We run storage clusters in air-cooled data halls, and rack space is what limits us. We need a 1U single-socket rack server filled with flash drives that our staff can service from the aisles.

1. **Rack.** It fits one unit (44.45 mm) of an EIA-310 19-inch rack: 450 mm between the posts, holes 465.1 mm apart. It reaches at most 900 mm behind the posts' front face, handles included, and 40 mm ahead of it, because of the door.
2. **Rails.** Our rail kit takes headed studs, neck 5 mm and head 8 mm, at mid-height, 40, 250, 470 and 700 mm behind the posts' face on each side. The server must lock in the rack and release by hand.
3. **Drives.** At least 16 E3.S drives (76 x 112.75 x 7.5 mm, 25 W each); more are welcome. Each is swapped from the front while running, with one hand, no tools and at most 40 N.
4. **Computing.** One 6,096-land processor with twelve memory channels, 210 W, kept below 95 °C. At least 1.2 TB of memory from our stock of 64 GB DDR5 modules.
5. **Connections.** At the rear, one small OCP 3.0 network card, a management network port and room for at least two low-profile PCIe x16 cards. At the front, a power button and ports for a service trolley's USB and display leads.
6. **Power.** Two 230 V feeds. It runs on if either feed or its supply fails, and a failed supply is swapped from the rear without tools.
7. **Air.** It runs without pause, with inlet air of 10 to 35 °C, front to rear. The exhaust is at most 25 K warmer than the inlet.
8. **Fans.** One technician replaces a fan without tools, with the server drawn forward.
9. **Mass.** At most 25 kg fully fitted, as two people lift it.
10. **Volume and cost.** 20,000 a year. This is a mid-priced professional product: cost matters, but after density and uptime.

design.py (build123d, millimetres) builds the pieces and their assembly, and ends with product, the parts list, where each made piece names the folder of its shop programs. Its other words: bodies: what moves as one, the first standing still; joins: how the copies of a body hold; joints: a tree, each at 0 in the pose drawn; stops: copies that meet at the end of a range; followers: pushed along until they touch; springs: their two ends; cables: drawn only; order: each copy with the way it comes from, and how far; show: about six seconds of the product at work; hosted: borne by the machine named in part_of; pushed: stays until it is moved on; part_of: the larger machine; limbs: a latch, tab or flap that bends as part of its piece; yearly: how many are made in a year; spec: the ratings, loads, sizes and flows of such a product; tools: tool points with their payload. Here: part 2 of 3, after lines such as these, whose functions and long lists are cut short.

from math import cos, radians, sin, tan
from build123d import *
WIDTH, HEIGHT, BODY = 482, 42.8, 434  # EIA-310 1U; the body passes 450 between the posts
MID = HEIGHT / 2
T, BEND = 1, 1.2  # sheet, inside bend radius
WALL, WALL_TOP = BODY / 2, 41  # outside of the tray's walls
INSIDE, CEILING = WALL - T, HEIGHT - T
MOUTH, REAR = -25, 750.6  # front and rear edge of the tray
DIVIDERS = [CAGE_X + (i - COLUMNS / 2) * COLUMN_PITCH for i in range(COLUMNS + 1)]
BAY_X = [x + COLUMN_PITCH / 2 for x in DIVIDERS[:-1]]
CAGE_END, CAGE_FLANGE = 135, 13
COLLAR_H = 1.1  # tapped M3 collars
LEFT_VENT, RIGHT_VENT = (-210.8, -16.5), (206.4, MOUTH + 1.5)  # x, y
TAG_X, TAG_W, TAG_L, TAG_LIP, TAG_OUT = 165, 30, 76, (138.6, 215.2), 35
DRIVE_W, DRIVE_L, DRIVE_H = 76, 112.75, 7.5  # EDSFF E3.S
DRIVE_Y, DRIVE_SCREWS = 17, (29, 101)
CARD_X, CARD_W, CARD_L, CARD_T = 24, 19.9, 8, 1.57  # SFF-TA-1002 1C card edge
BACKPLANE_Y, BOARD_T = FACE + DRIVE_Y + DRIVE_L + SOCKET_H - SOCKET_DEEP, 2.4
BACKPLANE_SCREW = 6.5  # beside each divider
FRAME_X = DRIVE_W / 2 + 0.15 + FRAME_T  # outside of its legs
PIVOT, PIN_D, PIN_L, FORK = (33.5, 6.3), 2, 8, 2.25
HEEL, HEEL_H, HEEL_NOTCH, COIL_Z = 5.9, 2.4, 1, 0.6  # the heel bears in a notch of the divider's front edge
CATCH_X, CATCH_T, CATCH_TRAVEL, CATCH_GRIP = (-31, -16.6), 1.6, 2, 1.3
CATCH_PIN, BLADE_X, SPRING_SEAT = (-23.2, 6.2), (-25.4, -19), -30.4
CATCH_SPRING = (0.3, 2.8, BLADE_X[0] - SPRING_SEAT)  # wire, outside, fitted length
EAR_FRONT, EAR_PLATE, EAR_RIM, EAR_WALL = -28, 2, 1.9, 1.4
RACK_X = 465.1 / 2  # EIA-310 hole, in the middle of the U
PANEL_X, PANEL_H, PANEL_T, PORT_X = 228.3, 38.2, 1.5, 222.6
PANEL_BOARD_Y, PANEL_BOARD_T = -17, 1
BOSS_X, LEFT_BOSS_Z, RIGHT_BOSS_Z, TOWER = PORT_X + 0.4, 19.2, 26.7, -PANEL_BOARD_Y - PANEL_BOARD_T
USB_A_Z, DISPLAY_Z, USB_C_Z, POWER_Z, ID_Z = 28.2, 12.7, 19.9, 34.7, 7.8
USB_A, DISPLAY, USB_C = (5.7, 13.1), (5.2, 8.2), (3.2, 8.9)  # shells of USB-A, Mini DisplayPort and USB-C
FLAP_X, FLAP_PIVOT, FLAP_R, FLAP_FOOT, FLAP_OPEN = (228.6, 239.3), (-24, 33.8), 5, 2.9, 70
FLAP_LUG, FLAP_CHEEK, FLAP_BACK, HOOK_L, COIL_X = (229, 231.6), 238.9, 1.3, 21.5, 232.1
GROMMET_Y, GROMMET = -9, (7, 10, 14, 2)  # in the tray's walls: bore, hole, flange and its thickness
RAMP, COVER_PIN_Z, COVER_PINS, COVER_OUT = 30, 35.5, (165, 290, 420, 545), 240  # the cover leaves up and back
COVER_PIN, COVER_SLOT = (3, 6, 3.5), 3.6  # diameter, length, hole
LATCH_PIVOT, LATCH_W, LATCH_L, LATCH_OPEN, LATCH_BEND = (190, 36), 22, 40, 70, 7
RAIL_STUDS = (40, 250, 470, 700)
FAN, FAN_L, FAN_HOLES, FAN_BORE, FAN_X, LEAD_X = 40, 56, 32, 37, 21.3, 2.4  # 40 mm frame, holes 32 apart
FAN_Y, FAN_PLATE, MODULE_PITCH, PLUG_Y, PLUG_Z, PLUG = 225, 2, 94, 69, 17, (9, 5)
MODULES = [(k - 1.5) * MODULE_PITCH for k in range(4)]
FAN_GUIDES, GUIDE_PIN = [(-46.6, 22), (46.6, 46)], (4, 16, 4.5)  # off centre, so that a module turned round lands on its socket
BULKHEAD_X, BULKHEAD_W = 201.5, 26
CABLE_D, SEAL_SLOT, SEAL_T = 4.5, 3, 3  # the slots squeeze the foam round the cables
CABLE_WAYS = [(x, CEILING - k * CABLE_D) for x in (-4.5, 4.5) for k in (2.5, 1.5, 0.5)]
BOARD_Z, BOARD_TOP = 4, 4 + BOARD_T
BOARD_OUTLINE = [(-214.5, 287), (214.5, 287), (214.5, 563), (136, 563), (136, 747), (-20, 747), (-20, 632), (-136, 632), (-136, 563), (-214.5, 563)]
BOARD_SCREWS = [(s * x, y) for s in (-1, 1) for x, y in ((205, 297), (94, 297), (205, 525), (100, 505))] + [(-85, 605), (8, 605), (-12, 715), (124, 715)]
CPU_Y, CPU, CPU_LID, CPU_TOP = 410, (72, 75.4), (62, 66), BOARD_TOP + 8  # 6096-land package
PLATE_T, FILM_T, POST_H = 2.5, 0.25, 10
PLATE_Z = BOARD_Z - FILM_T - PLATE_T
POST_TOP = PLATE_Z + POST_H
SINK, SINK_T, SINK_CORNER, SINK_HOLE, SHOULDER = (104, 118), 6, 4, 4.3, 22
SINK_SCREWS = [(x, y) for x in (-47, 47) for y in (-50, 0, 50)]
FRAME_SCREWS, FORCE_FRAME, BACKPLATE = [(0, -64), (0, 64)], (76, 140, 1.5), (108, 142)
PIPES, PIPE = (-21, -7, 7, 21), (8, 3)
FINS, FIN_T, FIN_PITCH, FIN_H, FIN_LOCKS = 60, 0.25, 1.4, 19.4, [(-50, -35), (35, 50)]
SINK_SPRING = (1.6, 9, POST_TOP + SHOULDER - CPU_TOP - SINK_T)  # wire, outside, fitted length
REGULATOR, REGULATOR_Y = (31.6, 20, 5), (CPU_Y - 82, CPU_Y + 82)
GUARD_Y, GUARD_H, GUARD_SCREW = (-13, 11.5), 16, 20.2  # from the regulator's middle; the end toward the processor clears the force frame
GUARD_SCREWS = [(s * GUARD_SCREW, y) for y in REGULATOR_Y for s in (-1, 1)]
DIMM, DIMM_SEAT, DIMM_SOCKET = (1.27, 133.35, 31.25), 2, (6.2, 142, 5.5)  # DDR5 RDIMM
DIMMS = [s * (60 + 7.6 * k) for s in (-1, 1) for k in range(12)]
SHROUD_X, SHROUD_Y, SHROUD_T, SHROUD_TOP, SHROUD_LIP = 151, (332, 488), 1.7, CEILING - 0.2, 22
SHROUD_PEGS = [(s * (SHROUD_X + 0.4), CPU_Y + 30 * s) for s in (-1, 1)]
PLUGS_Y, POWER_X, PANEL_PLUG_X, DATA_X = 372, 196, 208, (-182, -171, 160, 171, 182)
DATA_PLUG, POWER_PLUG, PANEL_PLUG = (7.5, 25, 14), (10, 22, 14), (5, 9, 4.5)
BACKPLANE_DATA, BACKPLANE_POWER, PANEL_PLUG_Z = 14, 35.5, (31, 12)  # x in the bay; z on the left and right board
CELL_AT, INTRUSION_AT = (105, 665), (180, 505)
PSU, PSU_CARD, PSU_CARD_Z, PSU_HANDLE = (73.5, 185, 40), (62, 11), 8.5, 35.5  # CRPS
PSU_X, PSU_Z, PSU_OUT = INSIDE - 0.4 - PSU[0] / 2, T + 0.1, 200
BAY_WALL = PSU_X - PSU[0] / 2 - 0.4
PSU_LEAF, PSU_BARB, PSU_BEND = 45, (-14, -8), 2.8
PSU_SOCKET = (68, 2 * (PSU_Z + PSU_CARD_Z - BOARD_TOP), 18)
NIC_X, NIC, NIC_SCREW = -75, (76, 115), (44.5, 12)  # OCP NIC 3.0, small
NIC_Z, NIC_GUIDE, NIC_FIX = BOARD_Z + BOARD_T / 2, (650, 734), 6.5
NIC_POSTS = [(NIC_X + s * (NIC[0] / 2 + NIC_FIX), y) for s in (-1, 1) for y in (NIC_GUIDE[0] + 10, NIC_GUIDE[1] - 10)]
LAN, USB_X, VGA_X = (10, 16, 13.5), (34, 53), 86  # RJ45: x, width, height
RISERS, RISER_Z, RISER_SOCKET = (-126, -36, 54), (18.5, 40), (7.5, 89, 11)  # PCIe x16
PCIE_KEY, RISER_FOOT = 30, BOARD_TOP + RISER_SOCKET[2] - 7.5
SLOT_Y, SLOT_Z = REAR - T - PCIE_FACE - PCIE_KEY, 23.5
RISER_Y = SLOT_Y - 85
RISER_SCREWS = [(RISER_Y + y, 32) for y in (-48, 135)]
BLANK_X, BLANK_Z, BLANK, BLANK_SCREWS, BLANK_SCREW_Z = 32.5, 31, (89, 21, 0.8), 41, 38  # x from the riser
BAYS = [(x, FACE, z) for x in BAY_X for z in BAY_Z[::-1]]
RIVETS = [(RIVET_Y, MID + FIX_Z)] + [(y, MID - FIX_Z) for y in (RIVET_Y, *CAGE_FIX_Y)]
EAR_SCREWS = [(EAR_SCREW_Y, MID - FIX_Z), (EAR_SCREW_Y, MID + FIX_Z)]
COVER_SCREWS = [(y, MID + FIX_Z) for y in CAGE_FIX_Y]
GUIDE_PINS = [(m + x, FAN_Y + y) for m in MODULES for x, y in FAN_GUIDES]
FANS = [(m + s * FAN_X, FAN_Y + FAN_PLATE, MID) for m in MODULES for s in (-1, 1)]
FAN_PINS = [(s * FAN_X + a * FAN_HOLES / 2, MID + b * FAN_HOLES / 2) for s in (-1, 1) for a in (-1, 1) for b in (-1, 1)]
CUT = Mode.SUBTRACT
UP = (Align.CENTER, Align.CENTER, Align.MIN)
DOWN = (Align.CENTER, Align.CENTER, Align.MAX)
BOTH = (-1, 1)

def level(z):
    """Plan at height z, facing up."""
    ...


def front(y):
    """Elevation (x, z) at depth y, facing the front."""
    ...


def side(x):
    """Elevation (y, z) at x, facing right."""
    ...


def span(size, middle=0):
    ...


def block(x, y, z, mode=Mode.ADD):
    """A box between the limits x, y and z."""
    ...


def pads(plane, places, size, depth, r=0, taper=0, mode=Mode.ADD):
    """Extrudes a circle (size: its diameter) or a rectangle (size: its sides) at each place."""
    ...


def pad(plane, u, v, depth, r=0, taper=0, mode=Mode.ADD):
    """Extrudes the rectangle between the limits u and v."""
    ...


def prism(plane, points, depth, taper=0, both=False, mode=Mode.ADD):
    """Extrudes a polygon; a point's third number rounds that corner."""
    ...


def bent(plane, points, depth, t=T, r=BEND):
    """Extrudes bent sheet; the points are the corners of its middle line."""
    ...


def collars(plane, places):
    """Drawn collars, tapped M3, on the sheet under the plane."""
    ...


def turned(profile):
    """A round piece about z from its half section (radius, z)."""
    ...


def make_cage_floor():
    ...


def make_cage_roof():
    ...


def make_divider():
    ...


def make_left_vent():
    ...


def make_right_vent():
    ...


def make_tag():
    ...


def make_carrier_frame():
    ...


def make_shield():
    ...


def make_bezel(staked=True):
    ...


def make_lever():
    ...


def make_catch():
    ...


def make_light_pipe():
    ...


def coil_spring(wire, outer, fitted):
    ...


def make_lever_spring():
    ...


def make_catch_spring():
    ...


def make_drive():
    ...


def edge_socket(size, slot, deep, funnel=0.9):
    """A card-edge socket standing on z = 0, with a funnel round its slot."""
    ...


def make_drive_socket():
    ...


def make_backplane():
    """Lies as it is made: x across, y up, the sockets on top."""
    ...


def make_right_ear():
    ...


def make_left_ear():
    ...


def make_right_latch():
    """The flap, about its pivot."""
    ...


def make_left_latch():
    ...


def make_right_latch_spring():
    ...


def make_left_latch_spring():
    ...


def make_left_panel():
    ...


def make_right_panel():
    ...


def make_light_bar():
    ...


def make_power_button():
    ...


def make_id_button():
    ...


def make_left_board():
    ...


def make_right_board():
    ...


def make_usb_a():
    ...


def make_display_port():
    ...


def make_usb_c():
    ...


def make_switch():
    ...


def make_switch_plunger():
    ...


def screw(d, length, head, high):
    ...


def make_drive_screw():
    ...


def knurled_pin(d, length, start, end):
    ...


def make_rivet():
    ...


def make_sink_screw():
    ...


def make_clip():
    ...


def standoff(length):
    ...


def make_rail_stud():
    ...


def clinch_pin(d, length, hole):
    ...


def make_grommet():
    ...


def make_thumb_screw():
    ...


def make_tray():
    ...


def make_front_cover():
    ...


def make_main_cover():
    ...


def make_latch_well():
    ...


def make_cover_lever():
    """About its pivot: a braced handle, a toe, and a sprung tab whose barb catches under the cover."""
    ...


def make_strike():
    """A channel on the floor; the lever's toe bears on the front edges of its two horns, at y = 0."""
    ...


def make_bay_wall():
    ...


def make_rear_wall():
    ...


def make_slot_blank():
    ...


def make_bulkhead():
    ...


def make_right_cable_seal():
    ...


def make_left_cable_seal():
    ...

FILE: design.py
# ---- Fan module

def holder_corings(mode=Mode.ADD):
    """Room under the grip, the plug's seat with two holes for the leads, and the bores for the guide pins."""
    end = FAN_PLATE + FAN_L
    prism(side(0), [(end - 3, T), (PLUG_Y + 6, T), (PLUG_Y + 5, PLUG_Z), (end, PLUG_Z)], PLUG[0], 0, True, mode)
    pads(level(PLUG_Z), [(0, PLUG_Y)], (PLUG[0] + 0.3, PLUG[1] + 0.3), 8, taper=0.5, mode=mode)
    pads(level(PLUG_Z), [(-LEAD_X, PLUG_Y), (LEAD_X, PLUG_Y)], 2, 9.5, mode=mode)
    pads(level(T), FAN_GUIDES, GUIDE_PIN[0] + 0.7, 16, taper=0.5, mode=mode)

def make_fan_holder():
    tall, wall, end = CEILING - 0.3 - T, FAN_X + FAN / 2 + 0.2, FAN_PLATE + FAN_L
    with BuildPart() as holder:
        pad(level(T), span(MODULE_PITCH - 0.2), (-1, FAN_PLATE), tall, taper=0.5)
        block(span(MODULE_PITCH), (-1, 0), (0, HEIGHT), CUT)
        for s in BOTH:
            pad(level(T), (s * wall, s * (wall + 1.8)), (0.5, end), 26, taper=0.5)
        pad(level(T), span(2.1), (0.5, PLUG_Y + 4), tall, taper=0.5)  # runs on as the grip
        pads(level(PLUG_Z), [(0, PLUG_Y)], (PLUG[0] + 3.2, PLUG[1] + 3.2), 9.5, taper=0.5)
        pads(level(T), FAN_GUIDES, 7.4, 16, taper=0.5)
        holder_corings(CUT)
        pads(level(PLUG_Z + 5), [(s * (PLUG[0] / 2 + 1.4), PLUG_Y) for s in BOTH], (3, 3), 5, taper=-0.5, mode=CUT)  # ledges for the plug's barbs
        pads(front(FAN_PLATE), [(s * FAN_X, MID) for s in BOTH], FAN_BORE, FAN_PLATE, mode=CUT)
        pads(front(FAN_PLATE), FAN_PINS, 3.5, FAN_PLATE, mode=CUT)
    return holder.part


def make_fan():
    """The frame, with its inlet on z = 0."""
    with BuildPart() as frame:
        for z in (0, FAN_L - 4):
            pads(level(z), [(0, 0)], (FAN, FAN), 4, 3)
        Cylinder(FAN / 2 - 0.2, FAN_L, align=UP)
        Cylinder(FAN_BORE / 2, FAN_L, align=UP, mode=CUT)
        pads(level(0), GridLocations(FAN_HOLES, FAN_HOLES, 2, 2).local_locations, 3.5, FAN_L, mode=CUT)
        pads(level(20), [(0, 0)], 20, FAN_L - 20)
        with Locations((0, 0, FAN_L)):
            with PolarLocations(14, 4):
                Box(10, 1.5, 12, align=DOWN)
        pads(level(2), [(0, 0)], 3, 18)
    return frame.part


def make_fan_rotor():
    with BuildPart() as rotor:
        with Locations((0, 0, 10.5)):
            with PolarLocations(13.5, 5):
                Box(9, 1, 17, rotation=(42, 0, 0))
            Cylinder(FAN_BORE / 2 - 0.4, 20, mode=Mode.INTERSECT)
            Cylinder(10, 18.6)
        pads(level(1.9), [(0, 0)], 3.1, 18, mode=CUT)
    return rotor.part


def make_fan_pin():
    return turned([(0, 1.2), (2.8, 1.2), (2.8, 0), (1.75, 0), (1.75, -FAN_PLATE - 4), (2.3, -FAN_PLATE - 4), (1, -FAN_PLATE - 7), (0, -FAN_PLATE - 7)])


def make_fan_plug():
    with BuildPart() as plug:
        block(span(PLUG[0]), span(PLUG[1]), (BOARD_TOP + 3, PLUG_Z + 8))
        chamfer(plug.faces().sort_by(Axis.Z)[0].edges(), 0.6)
        for s in BOTH:  # snap arms
            x = s * PLUG[0] / 2
            block((x - s * 1.6, x - s * 0.7), span(PLUG[1]), (PLUG_Z - 3, PLUG_Z + 8), CUT)
            prism(front(0), [(x, PLUG_Z + 5.1), (x + s * 0.7, PLUG_Z + 5.1), (x, PLUG_Z + 8)], 1.2, both=True)
    return plug.part


def make_fan_socket():
    return edge_socket((14, 10, 9), (PLUG[0] + 0.3, PLUG[1] + 0.3), 6, 1.3)


# ---- Main board, processor and memory

def make_main_board():
    with BuildPart() as board:
        prism(level(0), [(*p, 1.5) for p in BOARD_OUTLINE], BOARD_T)
        pads(level(0), BOARD_SCREWS + SHROUD_PEGS, 3.2, BOARD_T, mode=CUT)
        pads(level(0), [(x, CPU_Y + y) for x, y in SINK_SCREWS + FRAME_SCREWS], 4.5, BOARD_T, mode=CUT)
        pads(level(0), GUARD_SCREWS, 2.4, BOARD_T, mode=CUT)
    return board.part


def under_socket(thickness, hole):
    with BuildPart() as plate:
        pads(level(0), [(0, 0)], BACKPLATE, thickness, 6)
        pads(level(0), SINK_SCREWS + FRAME_SCREWS, hole, thickness, mode=CUT)
    return plate.part


def make_backplate():
    return under_socket(PLATE_T, 4.2)


def make_insulator():
    return under_socket(FILM_T, 4.5)


def make_cpu_socket():
    with BuildPart() as socket:
        Box(CPU[0] + 8, CPU[1] + 8, 4.8, align=UP)
        pads(level(3), [(0, 0)], (CPU[0] + 0.1, CPU[1] + 0.1), 2, mode=CUT)
    return socket.part


def make_processor():
    with BuildPart() as cpu:
        block(span(CPU[0]), span(CPU[1]), (BOARD_TOP + 3, POST_TOP))
        pads(level(POST_TOP), [(0, 0)], CPU_LID, CPU_TOP - POST_TOP, 2)
    return cpu.part


def make_force_frame():
    w, l, t = FORCE_FRAME
    with BuildPart() as frame:
        pads(level(0), [(0, 0)], (w, l), t, 12)
        pads(level(0), [(0, 0)], (CPU_LID[0] + 1, CPU_LID[1] + 1), t, 2, mode=CUT)
        pads(level(0), FRAME_SCREWS, 3.4, t, mode=CUT)
    return frame.part


def make_sink_base():
    with BuildPart() as base:
        pads(level(0), [(0, 0)], SINK, SINK_T, SINK_CORNER)
        pads(level(SINK_T), [(x, 0) for x in PIPES], (PIPE[0] + 0.2, SINK[1]), -PIPE[1], mode=CUT)
        pads(level(0), SINK_SCREWS, SINK_HOLE, SINK_T, mode=CUT)
    return base.part


def make_heat_pipe():
    with BuildPart() as pipe:
        pads(front(SINK[1] / 2 - 1), [(0, PIPE[1] / 2)], PIPE, SINK[1] - 2, 1.4)
    return pipe.part


def make_fins():
    """Plates, zipped together by a flange along the foot and two locks on top; the stack grows along z."""
    tall = (FINS - 1) * FIN_PITCH + FIN_T
    with BuildPart() as stack:
        with Locations(*[(0, 0, k * FIN_PITCH) for k in range(FINS)]):
            Box(SINK[1], FIN_H, FIN_T, align=UP)
        block(span(SINK[1]), (-FIN_H / 2, FIN_T - FIN_H / 2), (0, tall))
        for x in FIN_LOCKS:
            block(x, (FIN_H / 2 - FIN_T, FIN_H / 2), (0, tall))
    return stack.part


def make_sink_spring():
    return coil_spring(*SINK_SPRING)


def regulator_sink_section(fins=10, fin=1, base=2, high=8):
    x, pitch = REGULATOR[0] / 2, (REGULATOR[0] - fin) / (fins - 1)
    teeth = [(k * pitch - x + dx, z) for k in range(fins) for dx, z in ((0, base), (0, high), (fin, high), (fin, base))]
    return [(x, 0), (-x, 0), *teeth[1:-1]]


def make_regulator_sink():
    with BuildPart() as sink:
        prism(front(REGULATOR[1] / 2), regulator_sink_section(), REGULATOR[1])
    return sink.part


def make_regulator_guard():
    """Stands on the board over a regulator and its sink, with the processor toward +y."""
    x, (y0, y1), wall, posts = GUARD_SCREW - 2, GUARD_Y, 1, [(s * GUARD_SCREW, 0) for s in BOTH]
    with BuildPart() as guard:
        pad(level(0), (-x, x), GUARD_Y, GUARD_H, taper=0.5)
        pads(level(0), posts, 5, 11, taper=0.5)
        pad(level(0), (wall - x, x - wall), (y0 + wall, y1 - wall), GUARD_H - wall, taper=0.5, mode=CUT)
        pads(level(2), [(5 * k, y) for k in range(-3, 4) for y in GUARD_Y], (3.5, 2 * wall + 1), GUARD_H, taper=-0.5, mode=CUT)  # air, but no finger
        pads(level(0), posts, 1.8, 9.5, mode=CUT)
    return guard.part


def make_dimm_socket():
    t, l, _ = DIMM
    with BuildPart() as socket:
        Box(*DIMM_SOCKET, align=UP)
        for s in BOTH:  # end tower with its latch
            block(span(4), (s * (l / 2 - 2), s * DIMM_SOCKET[1] / 2), (0, 21))
        block(span(t + 0.1), span(l + 0.2), (DIMM_SEAT, 21), CUT)
        for s in BOTH:
            block(span(t + 0.1), (s * (l / 2 - 0.6), s * (l / 2 + 0.1)), (DIMM_SEAT + 13.05, DIMM_SEAT + 15))
    return socket.part


def make_dimm():
    t, l, h = DIMM
    with BuildPart() as dimm:
        Box(t, l, h, align=UP)
        block(span(3.4), span(l - 8), (6, h - 1.5))
        pads(side(-t), [(s * l / 2, 14.6) for s in BOTH], (4.2, 3.2), 2 * t, mode=CUT)
    return dimm.part


def make_shroud():
    (y0, y1), t, tall = SHROUD_Y, SHROUD_T, SHROUD_TOP - BOARD_TOP
    top, fins = level(SHROUD_TOP), (FINS * FIN_PITCH) / 2
    with BuildPart() as shroud:
        pad(top, span(2 * SHROUD_X), (y0, y1), -t)
        pad(top, span(2 * INSIDE - 1), (y1 - 8, y1), -t)
        for s in BOTH:
            pad(top, (s * (SHROUD_X - 1.7), s * SHROUD_X), (y0, y1), -tall, taper=0.5)
            pad(top, (s * (SHROUD_X - 1.7), s * (INSIDE - 0.5)), (y1 - 1.7, y1), -tall, taper=0.5)  # closes the way beside the memory
            pad(top, (s * fins, s * SHROUD_X), (y0, y0 + 1.7), -tall, taper=0.5)  # steers the air into the sink
            prism(front(y0 + 2), [(s * 57, 0), (s * 57.5, SHROUD_LIP), (s * 147, SHROUD_LIP), (s * 147.5, 0)], 2, mode=CUT)
        pads(top, SHROUD_PEGS, 3.6, -tall, taper=0.5)
        pads(level(BOARD_TOP), SHROUD_PEGS, 2.8, -3)
    return shroud.part


def connector(size):
    """A latching cable plug in its socket."""
    with BuildPart() as plug:
        Box(*size, align=UP)
        chamfer(plug.faces().sort_by(Axis.Z)[-1].edges(), 0.5)
    return plug.part


def make_intrusion_switch():
    with BuildPart() as switch:
        Box(7, 12, 26, align=UP)
        Cylinder(1.5, CEILING - BOARD_TOP, align=UP)
    return switch.part

# ---- Supplies, cards and rear ports

def make_supply():
    """From the middle of its rear lower edge."""
    (w, l, h), x = PSU, -PSU[0] / 2
    with BuildPart() as psu:
        pad(front(0), span(w), (0, h), l, 1)
        pads(front(0), [(-17, h / 2)], (16.3, 24.25), 18, 1.5, mode=CUT)  # IEC 60320 C14
        pads(front(-18), [(-15, h / 2 + s * 7) for s in BOTH], (4, 2), -12)
        pads(front(-18), [(-19, h / 2)], (4, 2), -15)
        pads(front(0), [(16, h / 2)], 36, 1.5, mode=CUT)  # its own fan
        pads(front(-1.5), [(16, h / 2)], 18, -1.5)
        block((x, x + 3), (-PSU_LEAF, 0), span(12, MID - PSU_Z), CUT)
    return psu.part


def make_supply_card():
    with BuildPart() as card:
        block(span(PSU_CARD[0]), (-PSU[1] - PSU_CARD[1], -PSU[1]), span(CARD_T, PSU_CARD_Z))
        chamfer(card.faces().sort_by(Axis.Y)[0].edges(), 0.5)
    return card.part

def make_supply_handle():
    with BuildPart() as handle:
        bent(side(-6.5), [(0, 5), (PSU_HANDLE - 2, 5), (PSU_HANDLE - 2, PSU[2] - 5), (0, PSU[2] - 5)], 4, 4, 2)
    return handle.part


def make_supply_latch():
    """The supply's own leaf latch, with its barb and thumb pad."""
    x = -PSU[0] / 2
    with BuildPart() as latch:
        prism(level(MID - PSU_Z - 5), [(x, -PSU_LEAF), (x, PSU_BARB[0]), (x - 1.6, PSU_BARB[1] - 1), (x - 1.6, PSU_BARB[1]), (x, PSU_BARB[1]), (x, 16), (x + 3, 16), (x + 3, 6),
                                       (x + 0.6, 6), (x + 0.6, -PSU_LEAF)], 10)
    return latch.part


def make_supply_socket():
    return edge_socket(PSU_SOCKET, (PSU_CARD[0] + 0.3, CARD_T + 0.2), PSU_CARD[1] - 2, 1.3)


def make_network_card():
    """From the middle of its board's rear edge."""
    w, l = NIC
    with BuildPart() as card:
        block(span(w), (7 - l, 0), span(CARD_T))
        block(span(64), (-l, 0), span(CARD_T))
        block(span(44), (-98, -56), (0, 11))
        block((-w / 2 - 2, NIC_SCREW[0] + 4.5), (0, 0.8), (-3.7, 14))
        pads(front(0), [(NIC_SCREW[0], NIC_SCREW[1] - NIC_Z)], 3.2, -0.8, mode=CUT)
        pads(front(0), [(s * x, z) for s in BOTH for x in range(22, 35, 4) for z in (3, 7, 11)], (3, 3), -0.8, mode=CUT)
        pads(front(2), [(-12, 5.6), (12, 5.6)], (14.6, 9.6), 50)  # two SFP cages
        pads(front(2), [(-12, 5.6), (12, 5.6)], (14, 8.95), 48.8, mode=CUT)
    return card.part


def make_card_socket():
    with BuildPart() as socket:
        add(edge_socket((68, 6.4, 13), (64.3, CARD_T + 0.2), 6.4))
        block(span(68), span(BOARD_T), (0, 3), CUT)  # straddles the board's edge
    return socket.part


def make_card_guide():
    """From the card's edge, which runs in its groove."""
    g, foot, l = CARD_T / 2 + 0.15, BOARD_Z - NIC_Z, NIC_GUIDE[1] - NIC_GUIDE[0]
    with BuildPart() as guide:
        prism(front(l / 2), card_guide_section(g, foot), l)
        pads(level(foot), [(NIC_FIX, s * (l / 2 - 10)) for s in BOTH], 3.4, BOARD_T, mode=CUT)
    return guide.part


def card_guide_section(g=CARD_T / 2 + 0.15, foot=BOARD_Z - NIC_Z):
    return [(-1.5, -g - 1.2), (1.7, -g - 1.2), (1.7, foot), (10.5, foot), (10.5, foot + BOARD_T), (1.7, foot + BOARD_T), (1.7, g + 1.2), (-1.5, g + 1.2), (-1.5, g), (0.2, g), (0.2, -g), (-1.5, -g)]


def make_lan_jack():
    """The ports stand on the board, with their mouths at y = 0."""
    with BuildPart() as jack:
        block(span(LAN[1]), (-21, 0), (0, LAN[2]))
        pads(front(0), [(0, 8.6)], (11.9, 6.8), 9, mode=CUT)  # RJ45
        pads(front(0), [(0, 7.85)], (6.3, 8.3), 11, mode=CUT)
        pads(front(0), [(0, 3)], (4.06, 3), 11, mode=CUT)
        pads(front(-2.4), [(0, 3)], (6.3, 3), 8.6, mode=CUT)
    return jack.part


def make_vga_port():
    with BuildPart() as vga:
        block(span(31), (-14, 0), (0, 12.5))
        prism(front(0), [(-8.2, 10.2, 1.5), (-6.9, 2.3, 1.5), (6.9, 2.3, 1.5), (8.2, 10.2, 1.5)], -6)
        pads(front(0), [(s * 12.5, 6.25) for s in BOTH], 4.75, -5.8)  # posts for the plug's screws
        pads(front(0), [(s * 12.5, 6.25) for s in BOTH], 2.8, -5.8, mode=CUT)
        pads(front(6), [(2.29 * (i - 2) + 0.57 * (-1) ** k, 4.27 + 1.98 * k) for i in range(5) for k in range(3)], 1, 5, mode=CUT)
    return vga.part


def make_riser_socket():
    with BuildPart() as socket:
        add(edge_socket(RISER_SOCKET, (CARD_T + 0.2, 84.6), 7.5))
        block(span(4), span(1.75, PCIE_KEY), (0, RISER_SOCKET[2] - 1))
    return socket.part


def make_riser():
    """Lies as it is made: x from the middle of its fingers to the rear, y up."""
    (low, top), foot, start, end = RISER_Z, RISER_FOOT, RISER_SCREWS[0][0] - 8 - RISER_Y, RISER_SCREWS[1][0] + 8 - RISER_Y
    with BuildPart() as board:
        prism(level(0), [(-42.15, foot), (42.15, foot), (42.15, low, 1), (end, low), (end, top), (start, top), (start, low), (-42.15, low, 1)], CARD_T)
        pads(level(0), [(PCIE_KEY, foot)], (1.9, 16.8), CARD_T, 0.9, mode=CUT)
        pads(level(0), [(y - RISER_Y, z) for y, z in RISER_SCREWS], 3.2, CARD_T, mode=CUT)
    return board.part


def make_riser_bracket():
    """Its collars hold it off the riser's vias and off the rear wall, where the tail of a card's bracket slides into the gap."""
    x, y, low = -CARD_T / 2 - COLLAR_H - T / 2, REAR - COLLAR_H - 1.5 * T, 25
    with BuildPart() as bracket:
        bent(level(low), [(x, RISER_SCREWS[0][0] - 8), (x, y), (BLANK_X - BLANK_SCREWS - 4, y)], CEILING - 0.2 - low)
        collars(side(x + T / 2), RISER_SCREWS)
        collars(front(y + T / 2).reverse(), [(BLANK_X - BLANK_SCREWS, -BLANK_SCREW_Z)])
    return bracket.part


TO_FRONT, TO_REAR = Rot(90, 0, 0), Rot(-90, 0, 0)  # turn a piece's z that way
TO_SIDE = {-1: Rot(0, -90, 0), 1: Rot(0, 90, 0)}
SPRING_Y = CATCH_T + 0.3 + CATCH_SPRING[1] / 2
LEFT_X, BACK_Y = -PORT_X + 0.4, BACKPLANE_Y + BOARD_T

if __name__ == "__main__":
    def copies(piece, places):
        return [place * piece for place in places]

    bays, cpu, on_board = [Pos(b) for b in BAYS], Pos(0, CPU_Y), Pos(0, 0, BOARD_TOP)
    modules, legs_back = [Pos(x, FAN_Y) for x in MODULES], Plane((0, 0, 0), (0, -1, 0), (1, 0, 0)).location
    supplies = [Pos(s * PSU_X, REAR, PSU_Z) for s in BOTH]
    keys = [Pos(PORT_X, PANEL_BOARD_Y, z) * TO_FRONT for z in (POWER_Z, ID_Z)]
    pan_screws = [*[Pos(x + BACKPLANE_SCREW, BACK_Y, MID) * TO_REAR for x in DIVIDERS], *[Pos(x + CARD_T / 2, *p) * TO_SIDE[1] for x in RISERS for p in RISER_SCREWS]]
    board_screws = [*[on_board * Pos(p) for p in BOARD_SCREWS + NIC_POSTS], *[cpu * Pos(*p, POST_TOP + FORCE_FRAME[2]) for p in FRAME_SCREWS]]
    button_screws = [*[Pos(s * (WALL + T), *p) * TO_SIDE[s] for s in BOTH for p in COVER_SCREWS],
                     *[Pos(x + BLANK_X + s * BLANK_SCREWS, REAR + BLANK[2], BLANK_SCREW_Z) * TO_REAR for x in RISERS for s in BOTH]]
    assembly = Compound(children=[
        Location() * make_tray(),  # Tray-1
        *copies(standoff(BOARD_Z), [Pos(p) for p in BOARD_SCREWS + NIC_POSTS]),  # Standoff
        *copies(clinch_pin(*GUIDE_PIN), [Pos(p) for p in GUIDE_PINS]),  # Guide pin
        *copies(make_rail_stud(), [Pos(s * WALL, y, MID) * TO_SIDE[s] for s in BOTH for y in RAIL_STUDS]),  # Rail stud
        *copies(make_bay_wall(), [Pos(s * BAY_WALL, REAR - PSU[1] / 2) * Rot(0, 0, 90 - 90 * s) for s in BOTH]),  # Bay wall
        Pos(0, REAR) * make_rear_wall(),  # Rear wall-1
        *copies(make_bulkhead(), [Pos(s * BULKHEAD_X, FAN_Y) for s in BOTH]),  # Bulkhead
        Pos(-BULKHEAD_X, FAN_Y + T + SEAL_T) * TO_FRONT * make_left_cable_seal(),  # Left cable seal-1
        Pos(BULKHEAD_X, FAN_Y + T + SEAL_T) * TO_FRONT * make_right_cable_seal(),  # Right cable seal-1
        *copies(make_grommet(), [Pos(s * WALL, GROMMET_Y, MID) * TO_SIDE[s] for s in BOTH]),  # Grommet
        Pos(0, LATCH_PIVOT[0] + 1.5) * make_strike(),  # Strike-1
        Pos(0, 0, MID) * make_cage_floor(),  # Cage floor-1
        Pos(0, 0, MID) * make_cage_roof(),  # Cage roof-1
        *copies(make_divider(), [Pos(x, 0, MID) for x in DIVIDERS]),  # Divider
        Pos(*LEFT_VENT, MID) * make_left_vent(),  # Left vent-1
        Pos(*RIGHT_VENT, MID) * make_right_vent(),  # Right vent-1
        *copies(make_rivet(), [Pos(s * WALL, *p) * TO_SIDE[s] for s in BOTH for p in RIVETS]),  # Rivet
        Pos(TAG_X, 0) * make_tag(),  # Tag-1
        Pos(0, BACK_Y, MID) * TO_FRONT * make_backplane(),  # Backplane-1
        *copies(make_drive_socket(), [Pos(x + CARD_X, BACKPLANE_Y, z) * TO_FRONT for x, _, z in BAYS]),  # Drive socket
        *copies(make_carrier_frame(), bays),  # Carrier frame
        *copies(make_shield(), bays),  # Shield
        *copies(make_bezel(), bays),  # Bezel
        *copies(make_lever(), bays),  # Lever
        *copies(make_catch(), bays),  # Catch
        *copies(make_light_pipe(), bays),  # Light pipe
        *copies(make_lever_spring(), [b * Pos(*PIVOT, COIL_Z) for b in bays]),  # Lever spring
        *copies(make_catch_spring(), [b * Pos(SPRING_SEAT, SPRING_Y) * TO_SIDE[1] for b in bays]),  # Catch spring
        *copies(knurled_pin(PIN_D, PIN_L, 6.4, 7.6), [b * Pos(*p, -PIN_L / 2) for b in bays for p in (PIVOT, CATCH_PIN)]),  # Carrier pin
        *copies(make_drive(), bays),  # Drive
        *copies(make_drive_screw(), [b * Pos(s * FRAME_X, y) * TO_SIDE[s] for b in bays for s in BOTH for y in DRIVE_SCREWS]),  # Drive screw
        Location() * make_left_ear(),  # Left ear-1
        Location() * make_right_ear(),  # Right ear-1
        Pos(0, *FLAP_PIVOT) * make_left_latch(),  # Left latch-1
        Pos(0, *FLAP_PIVOT) * make_right_latch(),  # Right latch-1
        *copies(knurled_pin(PIN_D, 12, 0.3, 1.4), [Pos(s * WIDTH / 2, *FLAP_PIVOT) * TO_SIDE[-s] for s in BOTH]),  # Latch pin
        Pos(-COIL_X, *FLAP_PIVOT) * legs_back * make_left_latch_spring(),  # Left latch spring-1
        Pos(COIL_X, *FLAP_PIVOT) * legs_back * make_right_latch_spring(),  # Right latch spring-1
        *copies(screw(5, 10, 9.5, 3.7), [Pos(s * RACK_X, -EAR_PLATE, MID) * TO_FRONT for s in BOTH]),  # Shipping screw
        *copies(turned([(2.48, 0), (4, 0), (4, 0.8), (2.48, 0.8)]), [Pos(s * RACK_X, 0, MID) * TO_REAR for s in BOTH]),  # Retaining washer
        Location() * make_left_panel(),  # Left panel-1
        Location() * make_right_panel(),  # Right panel-1
        Location() * make_light_bar(),  # Light bar-1
        Pos(-PORT_X, PANEL_BOARD_Y + PANEL_BOARD_T, MID) * TO_FRONT * make_left_board(),  # Left board-1
        Pos(PORT_X, PANEL_BOARD_Y + PANEL_BOARD_T, MID) * TO_FRONT * make_right_board(),  # Right board-1
        *copies(make_usb_a(), [Pos(LEFT_X, PANEL_BOARD_Y, USB_A_Z) * TO_FRONT, *[Pos(x, REAR - T - 10.6, BOARD_TOP + USB_A[0] / 2) * TO_REAR * Rot(0, 0, -90) for x in USB_X]]),  # USB-A port
        Pos(LEFT_X, PANEL_BOARD_Y, DISPLAY_Z) * TO_FRONT * make_display_port(),  # Display port-1
        Pos(PORT_X, PANEL_BOARD_Y, USB_C_Z) * TO_FRONT * make_usb_c(),  # USB-C port-1
        *copies(make_switch(), keys),  # Switch
        *copies(make_switch_plunger(), keys),  # Switch plunger
        Pos(PORT_X, EAR_FRONT, POWER_Z) * TO_FRONT * make_power_button(),  # Power button-1
        Pos(PORT_X, EAR_FRONT, ID_Z) * TO_FRONT * make_id_button(),  # ID button-1
        *copies(screw(2.2, 9.5, 4.2, 1.8), [*[Pos(s * BOSS_X, PANEL_BOARD_Y + PANEL_BOARD_T + 1.5, z) * TO_REAR for s, z in zip(BOTH, (LEFT_BOSS_Z, RIGHT_BOSS_Z))],
                                            *[Pos(*p, BOARD_Z) * Rot(180, 0, 0) for p in GUARD_SCREWS]]),  # Panel screw
        *copies(make_fan_holder(), modules),  # Fan holder
        *copies(make_fan(), [Pos(p) * TO_REAR for p in FANS]),  # Fan
        *copies(make_fan_rotor(), [Pos(p) * TO_REAR for p in FANS]),  # Fan rotor
        *copies(make_fan_pin(), [m * Pos(x, 0, z) * TO_FRONT for m in modules for x, z in FAN_PINS]),  # Fan pin
        *copies(make_fan_plug(), [m * Pos(0, PLUG_Y) for m in modules]),  # Fan plug
        Pos(0, 0, BOARD_Z) * make_main_board(),  # Main board-1
        *copies(make_fan_socket(), [on_board * m * Pos(0, PLUG_Y) for m in modules]),  # Fan socket
        cpu * Pos(0, 0, PLATE_Z) * make_backplate(),  # Backplate-1
        cpu * Pos(0, 0, PLATE_Z + PLATE_T) * make_insulator(),  # Insulator-1
        *copies(standoff(POST_H), [cpu * Pos(*p, PLATE_Z) for p in SINK_SCREWS + FRAME_SCREWS]),  # Socket post
        cpu * on_board * make_cpu_socket(),  # Processor socket-1
        cpu * make_processor(),  # Processor-1
        cpu * Pos(0, 0, POST_TOP) * make_force_frame(),  # Force frame-1
        cpu * Pos(0, 0, CPU_TOP) * make_sink_base(),  # Sink base-1
        *copies(make_heat_pipe(), [cpu * Pos(x, 0, CPU_TOP + SINK_T - PIPE[1]) for x in PIPES]),  # Heat pipe
        cpu * Pos(-((FINS - 1) * FIN_PITCH + FIN_T) / 2, 0, CPU_TOP + SINK_T + FIN_H / 2) * side(0).location * make_fins(),  # Sink fins-1
        *copies(make_sink_screw(), [cpu * Pos(*p, POST_TOP) for p in SINK_SCREWS]),  # Sink screw
        *copies(make_sink_spring(), [cpu * Pos(*p, CPU_TOP + SINK_T) for p in SINK_SCREWS]),  # Sink spring
        *copies(make_clip(), [cpu * Pos(*p, POST_TOP + 1.22) for p in SINK_SCREWS]),  # Clip
        *copies(Box(*REGULATOR, align=UP), [on_board * Pos(0, y) for y in REGULATOR_Y]),  # Regulator
        *copies(make_regulator_sink(), [on_board * Pos(0, y, REGULATOR[2]) for y in REGULATOR_Y]),  # Regulator sink
        *copies(make_regulator_guard(), [on_board * Pos(0, y) * Rot(0, 0, turn) for y, turn in zip(REGULATOR_Y, (0, 180))]),  # Regulator guard
        *copies(make_dimm_socket(), [cpu * on_board * Pos(x, 0) for x in DIMMS]),  # Memory socket
        *copies(make_dimm(), [cpu * on_board * Pos(x, 0, DIMM_SEAT) for x in DIMMS]),  # Memory module

        Location() * make_shroud(),  # Air shroud-1
        *copies(connector(DATA_PLUG), [*[Pos(x + BACKPLANE_DATA, BACK_Y, MID) * TO_REAR for x in BAY_X], *[on_board * Pos(x, PLUGS_Y) for x in DATA_X]]),  # Data connector
        *copies(connector(POWER_PLUG), [*[Pos(x + BACKPLANE_POWER, BACK_Y, MID) * TO_REAR for x in BAY_X[1::2]], *[on_board * Pos(s * POWER_X, PLUGS_Y) for s in BOTH]]),  # Power connector
        *copies(connector(PANEL_PLUG), [*[Pos(s * PORT_X, PANEL_BOARD_Y + PANEL_BOARD_T, z) * TO_REAR for s, z in zip(BOTH, PANEL_PLUG_Z)], *[on_board * Pos(s * PANEL_PLUG_X, PLUGS_Y) for s in BOTH]]),  # Panel connector
        on_board * Pos(INTRUSION_AT) * make_intrusion_switch(),  # Intrusion switch-1

        *copies(make_supply_socket(), [Pos(s * PSU_X, REAR - PSU[1] - 2 - PSU_SOCKET[2], PSU_Z + PSU_CARD_Z) * TO_REAR for s in BOTH]),  # Supply socket
        *copies(make_supply(), supplies),  # Power supply
        *copies(make_supply_card(), supplies),  # Supply card edge
        *copies(make_supply_handle(), supplies),  # Supply handle
        *copies(make_supply_latch(), supplies),  # Supply latch
        Pos(NIC_X, REAR - NIC[1] - 6.6, NIC_Z) * TO_REAR * make_card_socket(),  # Card socket-1
        *copies(make_card_guide(), [Pos(NIC_X + s * NIC[0] / 2, sum(NIC_GUIDE) / 2, NIC_Z) * Rot(0, 0, 90 - 90 * s) for s in BOTH]),  # Card guide
        Pos(NIC_X, REAR, NIC_Z) * make_network_card(),  # Network card-1
        Pos(NIC_X + NIC_SCREW[0], REAR + 0.8, NIC_SCREW[1]) * TO_REAR * make_thumb_screw(),  # Thumb screw-1
        on_board * Pos(LAN[0], REAR - T) * make_lan_jack(),  # LAN jack-1
        on_board * Pos(VGA_X, REAR - T) * make_vga_port(),  # VGA port-1
        *copies(make_riser_socket(), [*[on_board * Pos(x, RISER_Y) for x in RISERS], *[Pos(x + CARD_T / 2, SLOT_Y, SLOT_Z) * TO_SIDE[1] for x in RISERS]]),  # PCIe socket
        *copies(make_riser(), [Pos(x - CARD_T / 2, RISER_Y) * side(0).location for x in RISERS]),  # Riser
        *copies(make_riser_bracket(), [Pos(x, 0) for x in RISERS]),  # Riser bracket
        *copies(make_slot_blank(), [Pos(x + BLANK_X, REAR, BLANK_Z) * TO_REAR for x in RISERS]),  # Slot blank
        *copies(screw(3, 5, 5.6, 2.4), pan_screws),  # Pan screw
        *copies(screw(3, 6, 5.6, 2.4), board_screws),  # Board screw
        *copies(screw(3, 5, 5.7, 1.65), button_screws),  # Button screw
        *copies(screw(3, 6, 5.7, 1.65), [Pos(s * (WALL + 2.3), *p) * TO_SIDE[s] for s in BOTH for p in EAR_SCREWS]),  # Ear screw
        Location() * make_front_cover(),  # Front cover-1
        Location() * make_main_cover(),  # Main cover-1
        *copies(clinch_pin(*COVER_PIN), [Pos(s * (WALL + 0.2 + T), y, COVER_PIN_Z) * TO_SIDE[-s] for s in BOTH for y in COVER_PINS]),  # Cover pin
        Location() * make_latch_well(),  # Latch well-1
        Pos(0, *LATCH_PIVOT) * make_cover_lever(),  # Cover lever-1
        Pos(-14, *LATCH_PIVOT) * TO_SIDE[1] * knurled_pin(3, 28, 10, 18),  # Lever pin-1
    ])


# ---- The product

def named(piece, *numbers):
    return [f"{piece}-{n}" for n in numbers]


def first(piece, last, start=1):
    return named(piece, *range(start, last + 1))


def share(piece, n, each):
    """The copies of a piece that belong to the nth of several like units."""
    return first(piece, n * each, (n - 1) * each + 1)


def made(material, finish, *names, **more):
    return {name: {"folder": name.lower().replace(" ", "_"), "material": material, "finish": finish, **more} for name in names}


def bought(name, material, finish, grams, **more):
    return {"bought": name, "material": material, "finish": finish, "grams": grams, **more}


def thread(male, d, pitch, start, end):
    return {"male": male, "d": d, "pitch": pitch, "from": start, "to": end}


def put(copies, way, travel):
    return {"put": [copies] if isinstance(copies, str) else copies, "from": way, "travel": travel}


def group(name, base, *steps):
    return {"group": name, "steps": [{"put": [base]}, *steps]}


def joint(name, kind, on, at, axis, end, **more):
    return {"name": name, "type": kind, "on": on, "moves": name, "at": at, "axis": axis, **({"range": [0, end]} if end else {}), **more}


def in_bay(n, x, y, z=0):
    return list(Vector(BAYS[n - 1]) + (x, y, z))


ABOVE, BELOW, AHEAD, BEHIND, LEFT, RIGHT = (0, 0, 1), (0, 0, -1), (0, -1, 0), (0, 1, 0), (-1, 0, 0), (1, 0, 0)
OFF = (0, cos(radians(RAMP)), sin(radians(RAMP)))
N, SIDES = range(1, len(BAYS) + 1), ((1, -1, "Left"), (2, 1, "Right"))
STEEL, BLACK, GREY = "galvanised steel DX51D", "black plastic", "#646464 plastic"
FAN_NAME = "fan 40 x 56 12 V 18 W 32 CFM 1300 Pa"
PSU_NAME = "CRPS power supply 230 V to 12 V, 1500 W, with fuse and earthed case"
SUPPLY = ("Power supply", "Supply card edge", "Supply handle")
SWITCH_NAME = "long-stem key switch 6 x 6, 12 V 50 mA, 1.6 N"
COVER_OFF = {"cover tab": LATCH_BEND, "cover lever": LATCH_OPEN, "cover": COVER_OUT}
WELDED = [*first("Bay wall", 2), "Rear wall-1", *first("Bulkhead", 2), "Strike-1"]
IN_CAGE = [*first("Divider", 6), "Right vent-1"]
ON_BACKPLANE = [*first("Data connector", 5), *first("Power connector", 2)]
ON_MAIN_BOARD = ["Processor socket-1", *first("Regulator", 2), *first("Memory socket", 24), *first("Fan socket", 4), *first("Supply socket", 2), *first("PCIe socket", 3), *first("Data connector", 10, 6),
                 *named("Power connector", 3, 4), *named("Panel connector", 3, 4), *named("USB-A port", 2, 3), "LAN jack-1", "VGA port-1", "Intrusion switch-1"]
ON_PANEL = {"Left": ["USB-A port-1", "Display port-1"], "Right": ["USB-C port-1", *first("Switch", 2)]}


def harness(d, finish, start, s, way, x, z, size):
    """A cable from the front through a bulkhead's seal to a connector on the main board."""
    hole = (s * BULKHEAD_X + s * CABLE_WAYS[way][0], CABLE_WAYS[way][1])
    points = [*start, ([hole[0], FAN_Y - 8, hole[1]], BEHIND), ([hole[0], FAN_Y + FAN_L, hole[1]], BEHIND), ([x, PLUGS_Y - size[1] / 2, BOARD_TOP + z], BEHIND)]
    return {"d": d, "finish": finish, "through": [["chassis", *p] for p in points]}


def from_backplane(x, z=0):
    return [([x, BACK_Y + DATA_PLUG[2], MID + z], BEHIND)]


def from_ear(s, z):
    way = MID + (1.2 if z > MID else -1.2)
    return [([s * PORT_X, PANEL_BOARD_Y + PANEL_BOARD_T + PANEL_PLUG[2], z], BEHIND), ([s * WALL, GROMMET_Y, way], (-s, 0, 0)),
            ([s * 212.3, 0, way], BEHIND), ([s * 212.3, CAGE_END, way], BEHIND)]


def fan_lead(n, x, s, pole):
    plug = (x + s * LEAD_X, FAN_Y + PLUG_Y + pole / 2)
    points = [([x + s * FAN_X, FAN_Y + FAN_PLATE + FAN_L, MID + pole], BEHIND), ([*plug, PLUG_Z + 12], BELOW), ([*plug, PLUG_Z + 8], BELOW)]
    return {"d": 0.9, "finish": "red plastic" if pole > 0 else BLACK, "through": [[f"fan module {n}", *p] for p in points]}


def carrier_order(n):
    return group(f"carrier {n}", f"Bezel-{n}", put(f"Light pipe-{n}", BEHIND, 15), put(f"Shield-{n}", BEHIND, 15), put(f"Carrier frame-{n}", BEHIND, 15),
                 group(f"lever {n}", f"Lever-{n}", put(f"Lever spring-{n}", ABOVE, 5)), put(f"@lever {n}", AHEAD, 14),
                 put(f"Catch spring-{n}", AHEAD, 10), put(f"Catch-{n}", AHEAD, 12),
                 put(share("Carrier pin", n, 2), ABOVE, 10), put(f"Drive-{n}", ABOVE, 10),
                 put(share("Drive screw", n, 4)[:2], LEFT, 8), put(share("Drive screw", n, 4)[2:], RIGHT, 8))


def ear_order(n, s, hand):
    fitted = [put(named("Switch", k) + named("Switch plunger", k), AHEAD, 10) for k in (1, 2)] if s > 0 else []
    keys = [put(["Power button-1", "ID button-1"], AHEAD, 10)] if s > 0 else []
    return [group(f"{hand} ear", f"{hand} ear-1", put(f"Shipping screw-{n}", AHEAD, 45), put(f"Retaining washer-{n}", BEHIND, 20),
                  group(f"{hand} latch", f"{hand} latch-1", put(f"{hand} latch spring-1", (-s, 0, 0), 10)), put(f"@{hand} latch", AHEAD, 35), put(f"Latch pin-{n}", (s, 0, 0), 15),
                  group(f"{hand} board", f"{hand} board-1", put([c for c in ON_PANEL[hand] if "port" in c], AHEAD, 12), *fitted, put(f"Panel connector-{n}", BEHIND, 8)),
                  put(f"@{hand} board", AHEAD, 25), *keys, put(f"{hand} panel-1", AHEAD, 15), put(f"Panel screw-{n}", BEHIND, 45), *([put("Light bar-1", LEFT, 5)] if s > 0 else [])),
            put(f"Grommet-{n}", (s, 0, 0), 8),  # pinched flat, not pushed straight through
            put(f"@{hand} ear", (s, 0, 0), 15), put(share("Ear screw", n, 2), (s, 0, 0), 10)]


product = {
    "name": "1U rack server with twenty E3.S bays",
    "yearly": 20000,
    "part_of": "19-inch rack with its rail kit",
    "pieces": {
        **made(STEEL, "zinc steel", "Tray", "Bay wall", "Rear wall", "Bulkhead", "Strike", "Cage floor", "Cage roof", "Divider", "Right vent", "Front cover", "Main cover",
               "Latch well", "Riser bracket", "Slot blank", "Backplate", "Carrier frame"),
        **made(STEEL, "#262626 paint", "Left vent"),
        **made("stainless steel 304", "stainless", "Force frame"),
        **made("stainless spring steel 301", "stainless", "Shield", flexible=True),
        **made("zinc", "#2c2c2c paint", "Bezel", set=True),
        **made("zinc", "#3c3c3c paint", "Lever"),
        **made("acetal (POM)", "#3c3c3c plastic", "Catch"),
        **made("zinc", "#b8bbbd paint", "Left ear", "Right ear"),
        **made("zinc", "#828282 paint", "Left latch", "Right latch"),
        **made("PC-ABS V0", GREY, "Left panel", "Right panel", "Power button", "ID button"),
        **made("PC-ABS V0", BLACK, "Fan holder", "Air shroud", "Cover lever"),
        **made("PP V0", "#a0a0a0 plastic", "Tag", flexible=True),
        **made("PC", "clear", "Light pipe"),
        **made("PC", "#70c0d8 plastic", "Light bar"),
        **made("PC", BLACK, "Insulator"),
        **made("LCP", BLACK, "Regulator guard"),
        **made("foam", "black foam", "Left cable seal", "Right cable seal"),
        **made("spring steel", "steel", "Catch spring", "Sink spring"),
        **made("spring steel", "steel", "Lever spring", "Left latch spring", "Right latch spring", flexible=True),
        **made("copper", "copper", "Sink base", "Sink fins"),
        **made("aluminium 6063-T6", "aluminium", "Card guide", "Regulator sink"),
        **made("FR4", "green plastic", "Main board", "Backplane", "Riser", "Left board", "Right board"),
        "Standoff": {"bought": "STANDOFF M3x4"},
        "Socket post": {"bought": "STANDOFF M3x10"},
        "Rivet": {"bought": "RIVET 2x2"},
        "Pan screw": {"bought": "ISO7045 M3x5"},
        "Board screw": {"bought": "ISO7045 M3x6"},
        "Button screw": {"bought": "ISO7380 M3x5"},
        "Ear screw": {"bought": "ISO7380 M3x6"},
        "Drive screw": {"bought": "ISO10642 M2x4"},
        "Panel screw": {"bought": "TAPPING 2.2x9.5"},
        "Shipping screw": {"bought": "ISO7045 M5x10", "hosted": True},
        "Clip": {"bought": "DIN6799 3.2"},
        "Carrier pin": bought("knurled pin 2 x 8, hardened", "stainless steel 420", "stainless", 0.2),
        "Latch pin": bought("knurled pin 2 x 12, hardened", "stainless steel 420", "stainless", 0.3),
        "Lever pin": bought("knurled pin 3 x 28, hardened", "stainless steel 420", "stainless", 1.6),
        "Grommet": bought("rubber grommet for a 10 mm hole, 10 x 7, 1 mm panel", "rubber", "black rubber", 0.65, flexible=True),
        "Guide pin": bought("self-clinching pilot pin 4 x 16, knurled", "steel", "zinc steel", 2),
        "Cover pin": bought("self-clinching pilot pin 3 x 6, knurled", "steel", "zinc steel", 0.3),
        "Rail stud": bought("self-clinching shoulder stud 5, head 8, knurled", "steel", "zinc steel", 1),
        "Sink screw": bought("shoulder screw 4 x 22, M3, grooved for a clip", "steel", "steel", 3, threads=[thread(True, 3, 0.5, (0, 0, 0), (0, 0, -6))]),
        "Thumb screw": bought("captive thumb screw M3 x 5", "steel", "steel", 3, threads=[thread(True, 3, 0.5, (0, 0, 0), (0, 0, -5))]),  # it comes captive in the card's faceplate
        "Retaining washer": bought("retaining washer for M5, 8 x 0.8", "PA6", "white plastic", 0.03),  # its smaller bore sits in the thread
        "Fan pin": bought("rubber fan mount 3.5", "silicone", "black rubber", 0.1),
        "Heat pipe": bought("heat pipe 6 x 116, flattened to 3", "copper", "copper", 10),
        "Drive": bought("E3.S NVMe drive 12 V 25 W", "aluminium", "#4a4a4a paint", 120,
                        threads=[thread(False, 2, 0.4, (s * DRIVE_W / 2, y, 0), (s * (DRIVE_W / 2 - 3.5), y, 0)) for s in BOTH for y in DRIVE_SCREWS]),
        "Power supply": bought(PSU_NAME, "steel", "zinc steel", 1000),
        "Supply card edge": bought(PSU_NAME, "FR4", "gold", 2),
        "Supply handle": bought(PSU_NAME, "PA6", BLACK, 2),
        "Supply latch": bought(PSU_NAME, "stainless spring steel", "stainless", 4, flexible=True),
        "Processor": bought("processor, 6096 lands, 210 W", "copper", "nickel", 130),
        "Regulator": bought("six-phase power module 12 V to 1.2 V, 120 A, loss 8 W", "epoxy", "dark grey plastic", 14),
        "Memory module": bought("DDR5 RDIMM 12 V 5 W", "FR4", "green plastic", 22),
        "Network card": bought("OCP NIC 3.0 network card, 2 ports, 12 V 15 W", "FR4", "green plastic", 130),
        "Fan": bought(FAN_NAME, "PBT", BLACK, 80),
        "Fan rotor": bought(FAN_NAME, "PBT", "dark grey plastic", 25),
        "Switch": bought(SWITCH_NAME, "PA6", BLACK, 0.25),
        "Switch plunger": bought(SWITCH_NAME, "POM", BLACK, 0.08),
        "Intrusion switch": bought("cover intrusion switch 12 V 0.1 A", "PA6", BLACK, 3),
        "Fan plug": bought("blind-mate plug, 8 poles, float 1", "PA6", BLACK, 1),
        "Fan socket": bought("blind-mate socket, 8 poles", "LCP", BLACK, 1),
        "Drive socket": bought("SFF-TA-1002 1C connector, 56 contacts", "LCP", BLACK, 2),
        "Card socket": bought("SFF-TA-1002 4C+ straddle connector", "LCP", BLACK, 7),
        "Supply socket": bought("CRPS card-edge connector 125 A", "LCP", BLACK, 20),
        "PCIe socket": bought("PCIe x16 connector", "LCP", BLACK, 9),
        "Processor socket": bought("LGA 6096 socket", "LCP", BLACK, 60),
        "Memory socket": bought("DDR5 DIMM socket with latches", "LCP", BLACK, 9),
        "Data connector": bought("MCIO x8 connector with cable plug", "LCP", BLACK, 4),
        "Power connector": bought("power connector 12 poles 30 A with cable plug", "PA6", BLACK, 5),
        "Panel connector": bought("wire-to-board connector 12 poles with cable plug", "PA6", "white plastic", 0.4),
        "USB-A port": bought("USB-A receptacle", "steel", "#1c1c1c plastic", 2),
        "Display port": bought("Mini DisplayPort receptacle", "steel", "#3c3c3c plastic", 1),
        "USB-C port": bought("USB-C receptacle", "steel", "#3c3c3c plastic", 1),
        "LAN jack": bought("RJ45 jack with magnetics", "steel", "nickel", 5),
        "VGA port": bought("D-sub 15 receptacle", "PBT", "blue plastic", 7),
    },
    "bodies": {
        "chassis": ["Tray-1"],
        **{f"drive {n}": [f"{piece}-{n}" for piece in ("Carrier frame", "Shield", "Bezel", "Light pipe", "Lever spring", "Catch spring", "Drive")]
           + share("Carrier pin", n, 2) + share("Drive screw", n, 4) for n in N},
        **{f"{piece.lower()} {n}": [f"{piece}-{n}"] for piece in ("Lever", "Catch") for n in N},
        **{f"{hand.lower()} latch": [f"{hand} latch-1"] for _, _, hand in SIDES},
        "power key": ["Power button-1", "Switch plunger-1"],
        "id key": ["ID button-1", "Switch plunger-2"],
        "tag": ["Tag-1"],
        "cover": ["Main cover-1", "Latch well-1", *first("Cover pin", 8)],
        "cover lever": ["Cover lever-1", "Lever pin-1"],
        **{f"fan module {n}": [f"Fan holder-{n}", f"Fan plug-{n}", *share("Fan", n, 2), *share("Fan pin", n, 8)] for n in range(1, 5)},
        **{f"rotor {n}": [f"Fan rotor-{n}"] for n in range(1, 9)},
        **{f"supply {n}": [f"{piece}-{n}" for piece in SUPPLY] for n in (1, 2)},
        **{f"supply latch {n}": [f"Supply latch-{n}"] for n in (1, 2)},
    },
    "joins": [
        *[[c, "Tray-1", "press"] for c in first("Standoff", 16) + first("Guide pin", 8) + first("Rail stud", 8)],  # clinched
        *[[c, "Backplate-1", "press"] for c in first("Socket post", 8)],
        *[[c, "Main cover-1", "press"] for c in first("Cover pin", 8)],
        *[[c, "Tray-1", "weld"] for c in WELDED], ["Latch well-1", "Main cover-1", "weld"],  # spot welds
        *[[c, "Rear wall-1", "weld"] for c in first("Bay wall", 2)],
        *[[c, plate, "weld"] for c in IN_CAGE for plate in ("Cage floor-1", "Cage roof-1")],  # laser welds at the tabs and flanges
        *[[f"{hand} cable seal-1", f"Bulkhead-{n}", "glue"] for n, _, hand in SIDES], *[[f"Regulator sink-{n}", f"Regulator-{n}", "glue"] for n in (1, 2)],
        *[[f"Bezel-{n}", f"Carrier frame-{n}", "stake"] for n in N],
        *[[c, f"Bezel-{n}", "press"] for n in N for c in share("Carrier pin", n, 2)],
        *[[f"Latch pin-{n}", f"{hand} ear-1", "press"] for n, _, hand in SIDES],
        *[[f"Retaining washer-{n}", f"Shipping screw-{n}", "press"] for n in (1, 2)],
        ["Power button-1", "Switch plunger-1", "press"], ["ID button-1", "Switch plunger-2", "press"], ["Lever pin-1", "Cover lever-1", "press"],
        *[[f"Fan plug-{n}", f"Fan holder-{n}", "snap"] for n in range(1, 5)],
        *[[c, "Backplane-1", "solder"] for c in first("Drive socket", 20) + ON_BACKPLANE],
        *[[c, "Main board-1", "solder"] for c in ON_MAIN_BOARD + ["Card socket-1"]],
        *[[c, f"{hand} board-1", "solder"] for n, _, hand in SIDES for c in ON_PANEL[hand] + [f"Panel connector-{n}"]],
        *[[f"PCIe socket-{n + 3}", f"Riser-{n}", "solder"] for n in (1, 2, 3)],
        *[[c, "Sink base-1", "solder"] for c in first("Heat pipe", 4) + ["Sink fins-1"]],
        *[[f"Memory module-{n}", f"Memory socket-{n}", "snap"] for n in range(1, 25)],
        ["Air shroud-1", "Main board-1", "rests"],
    ],
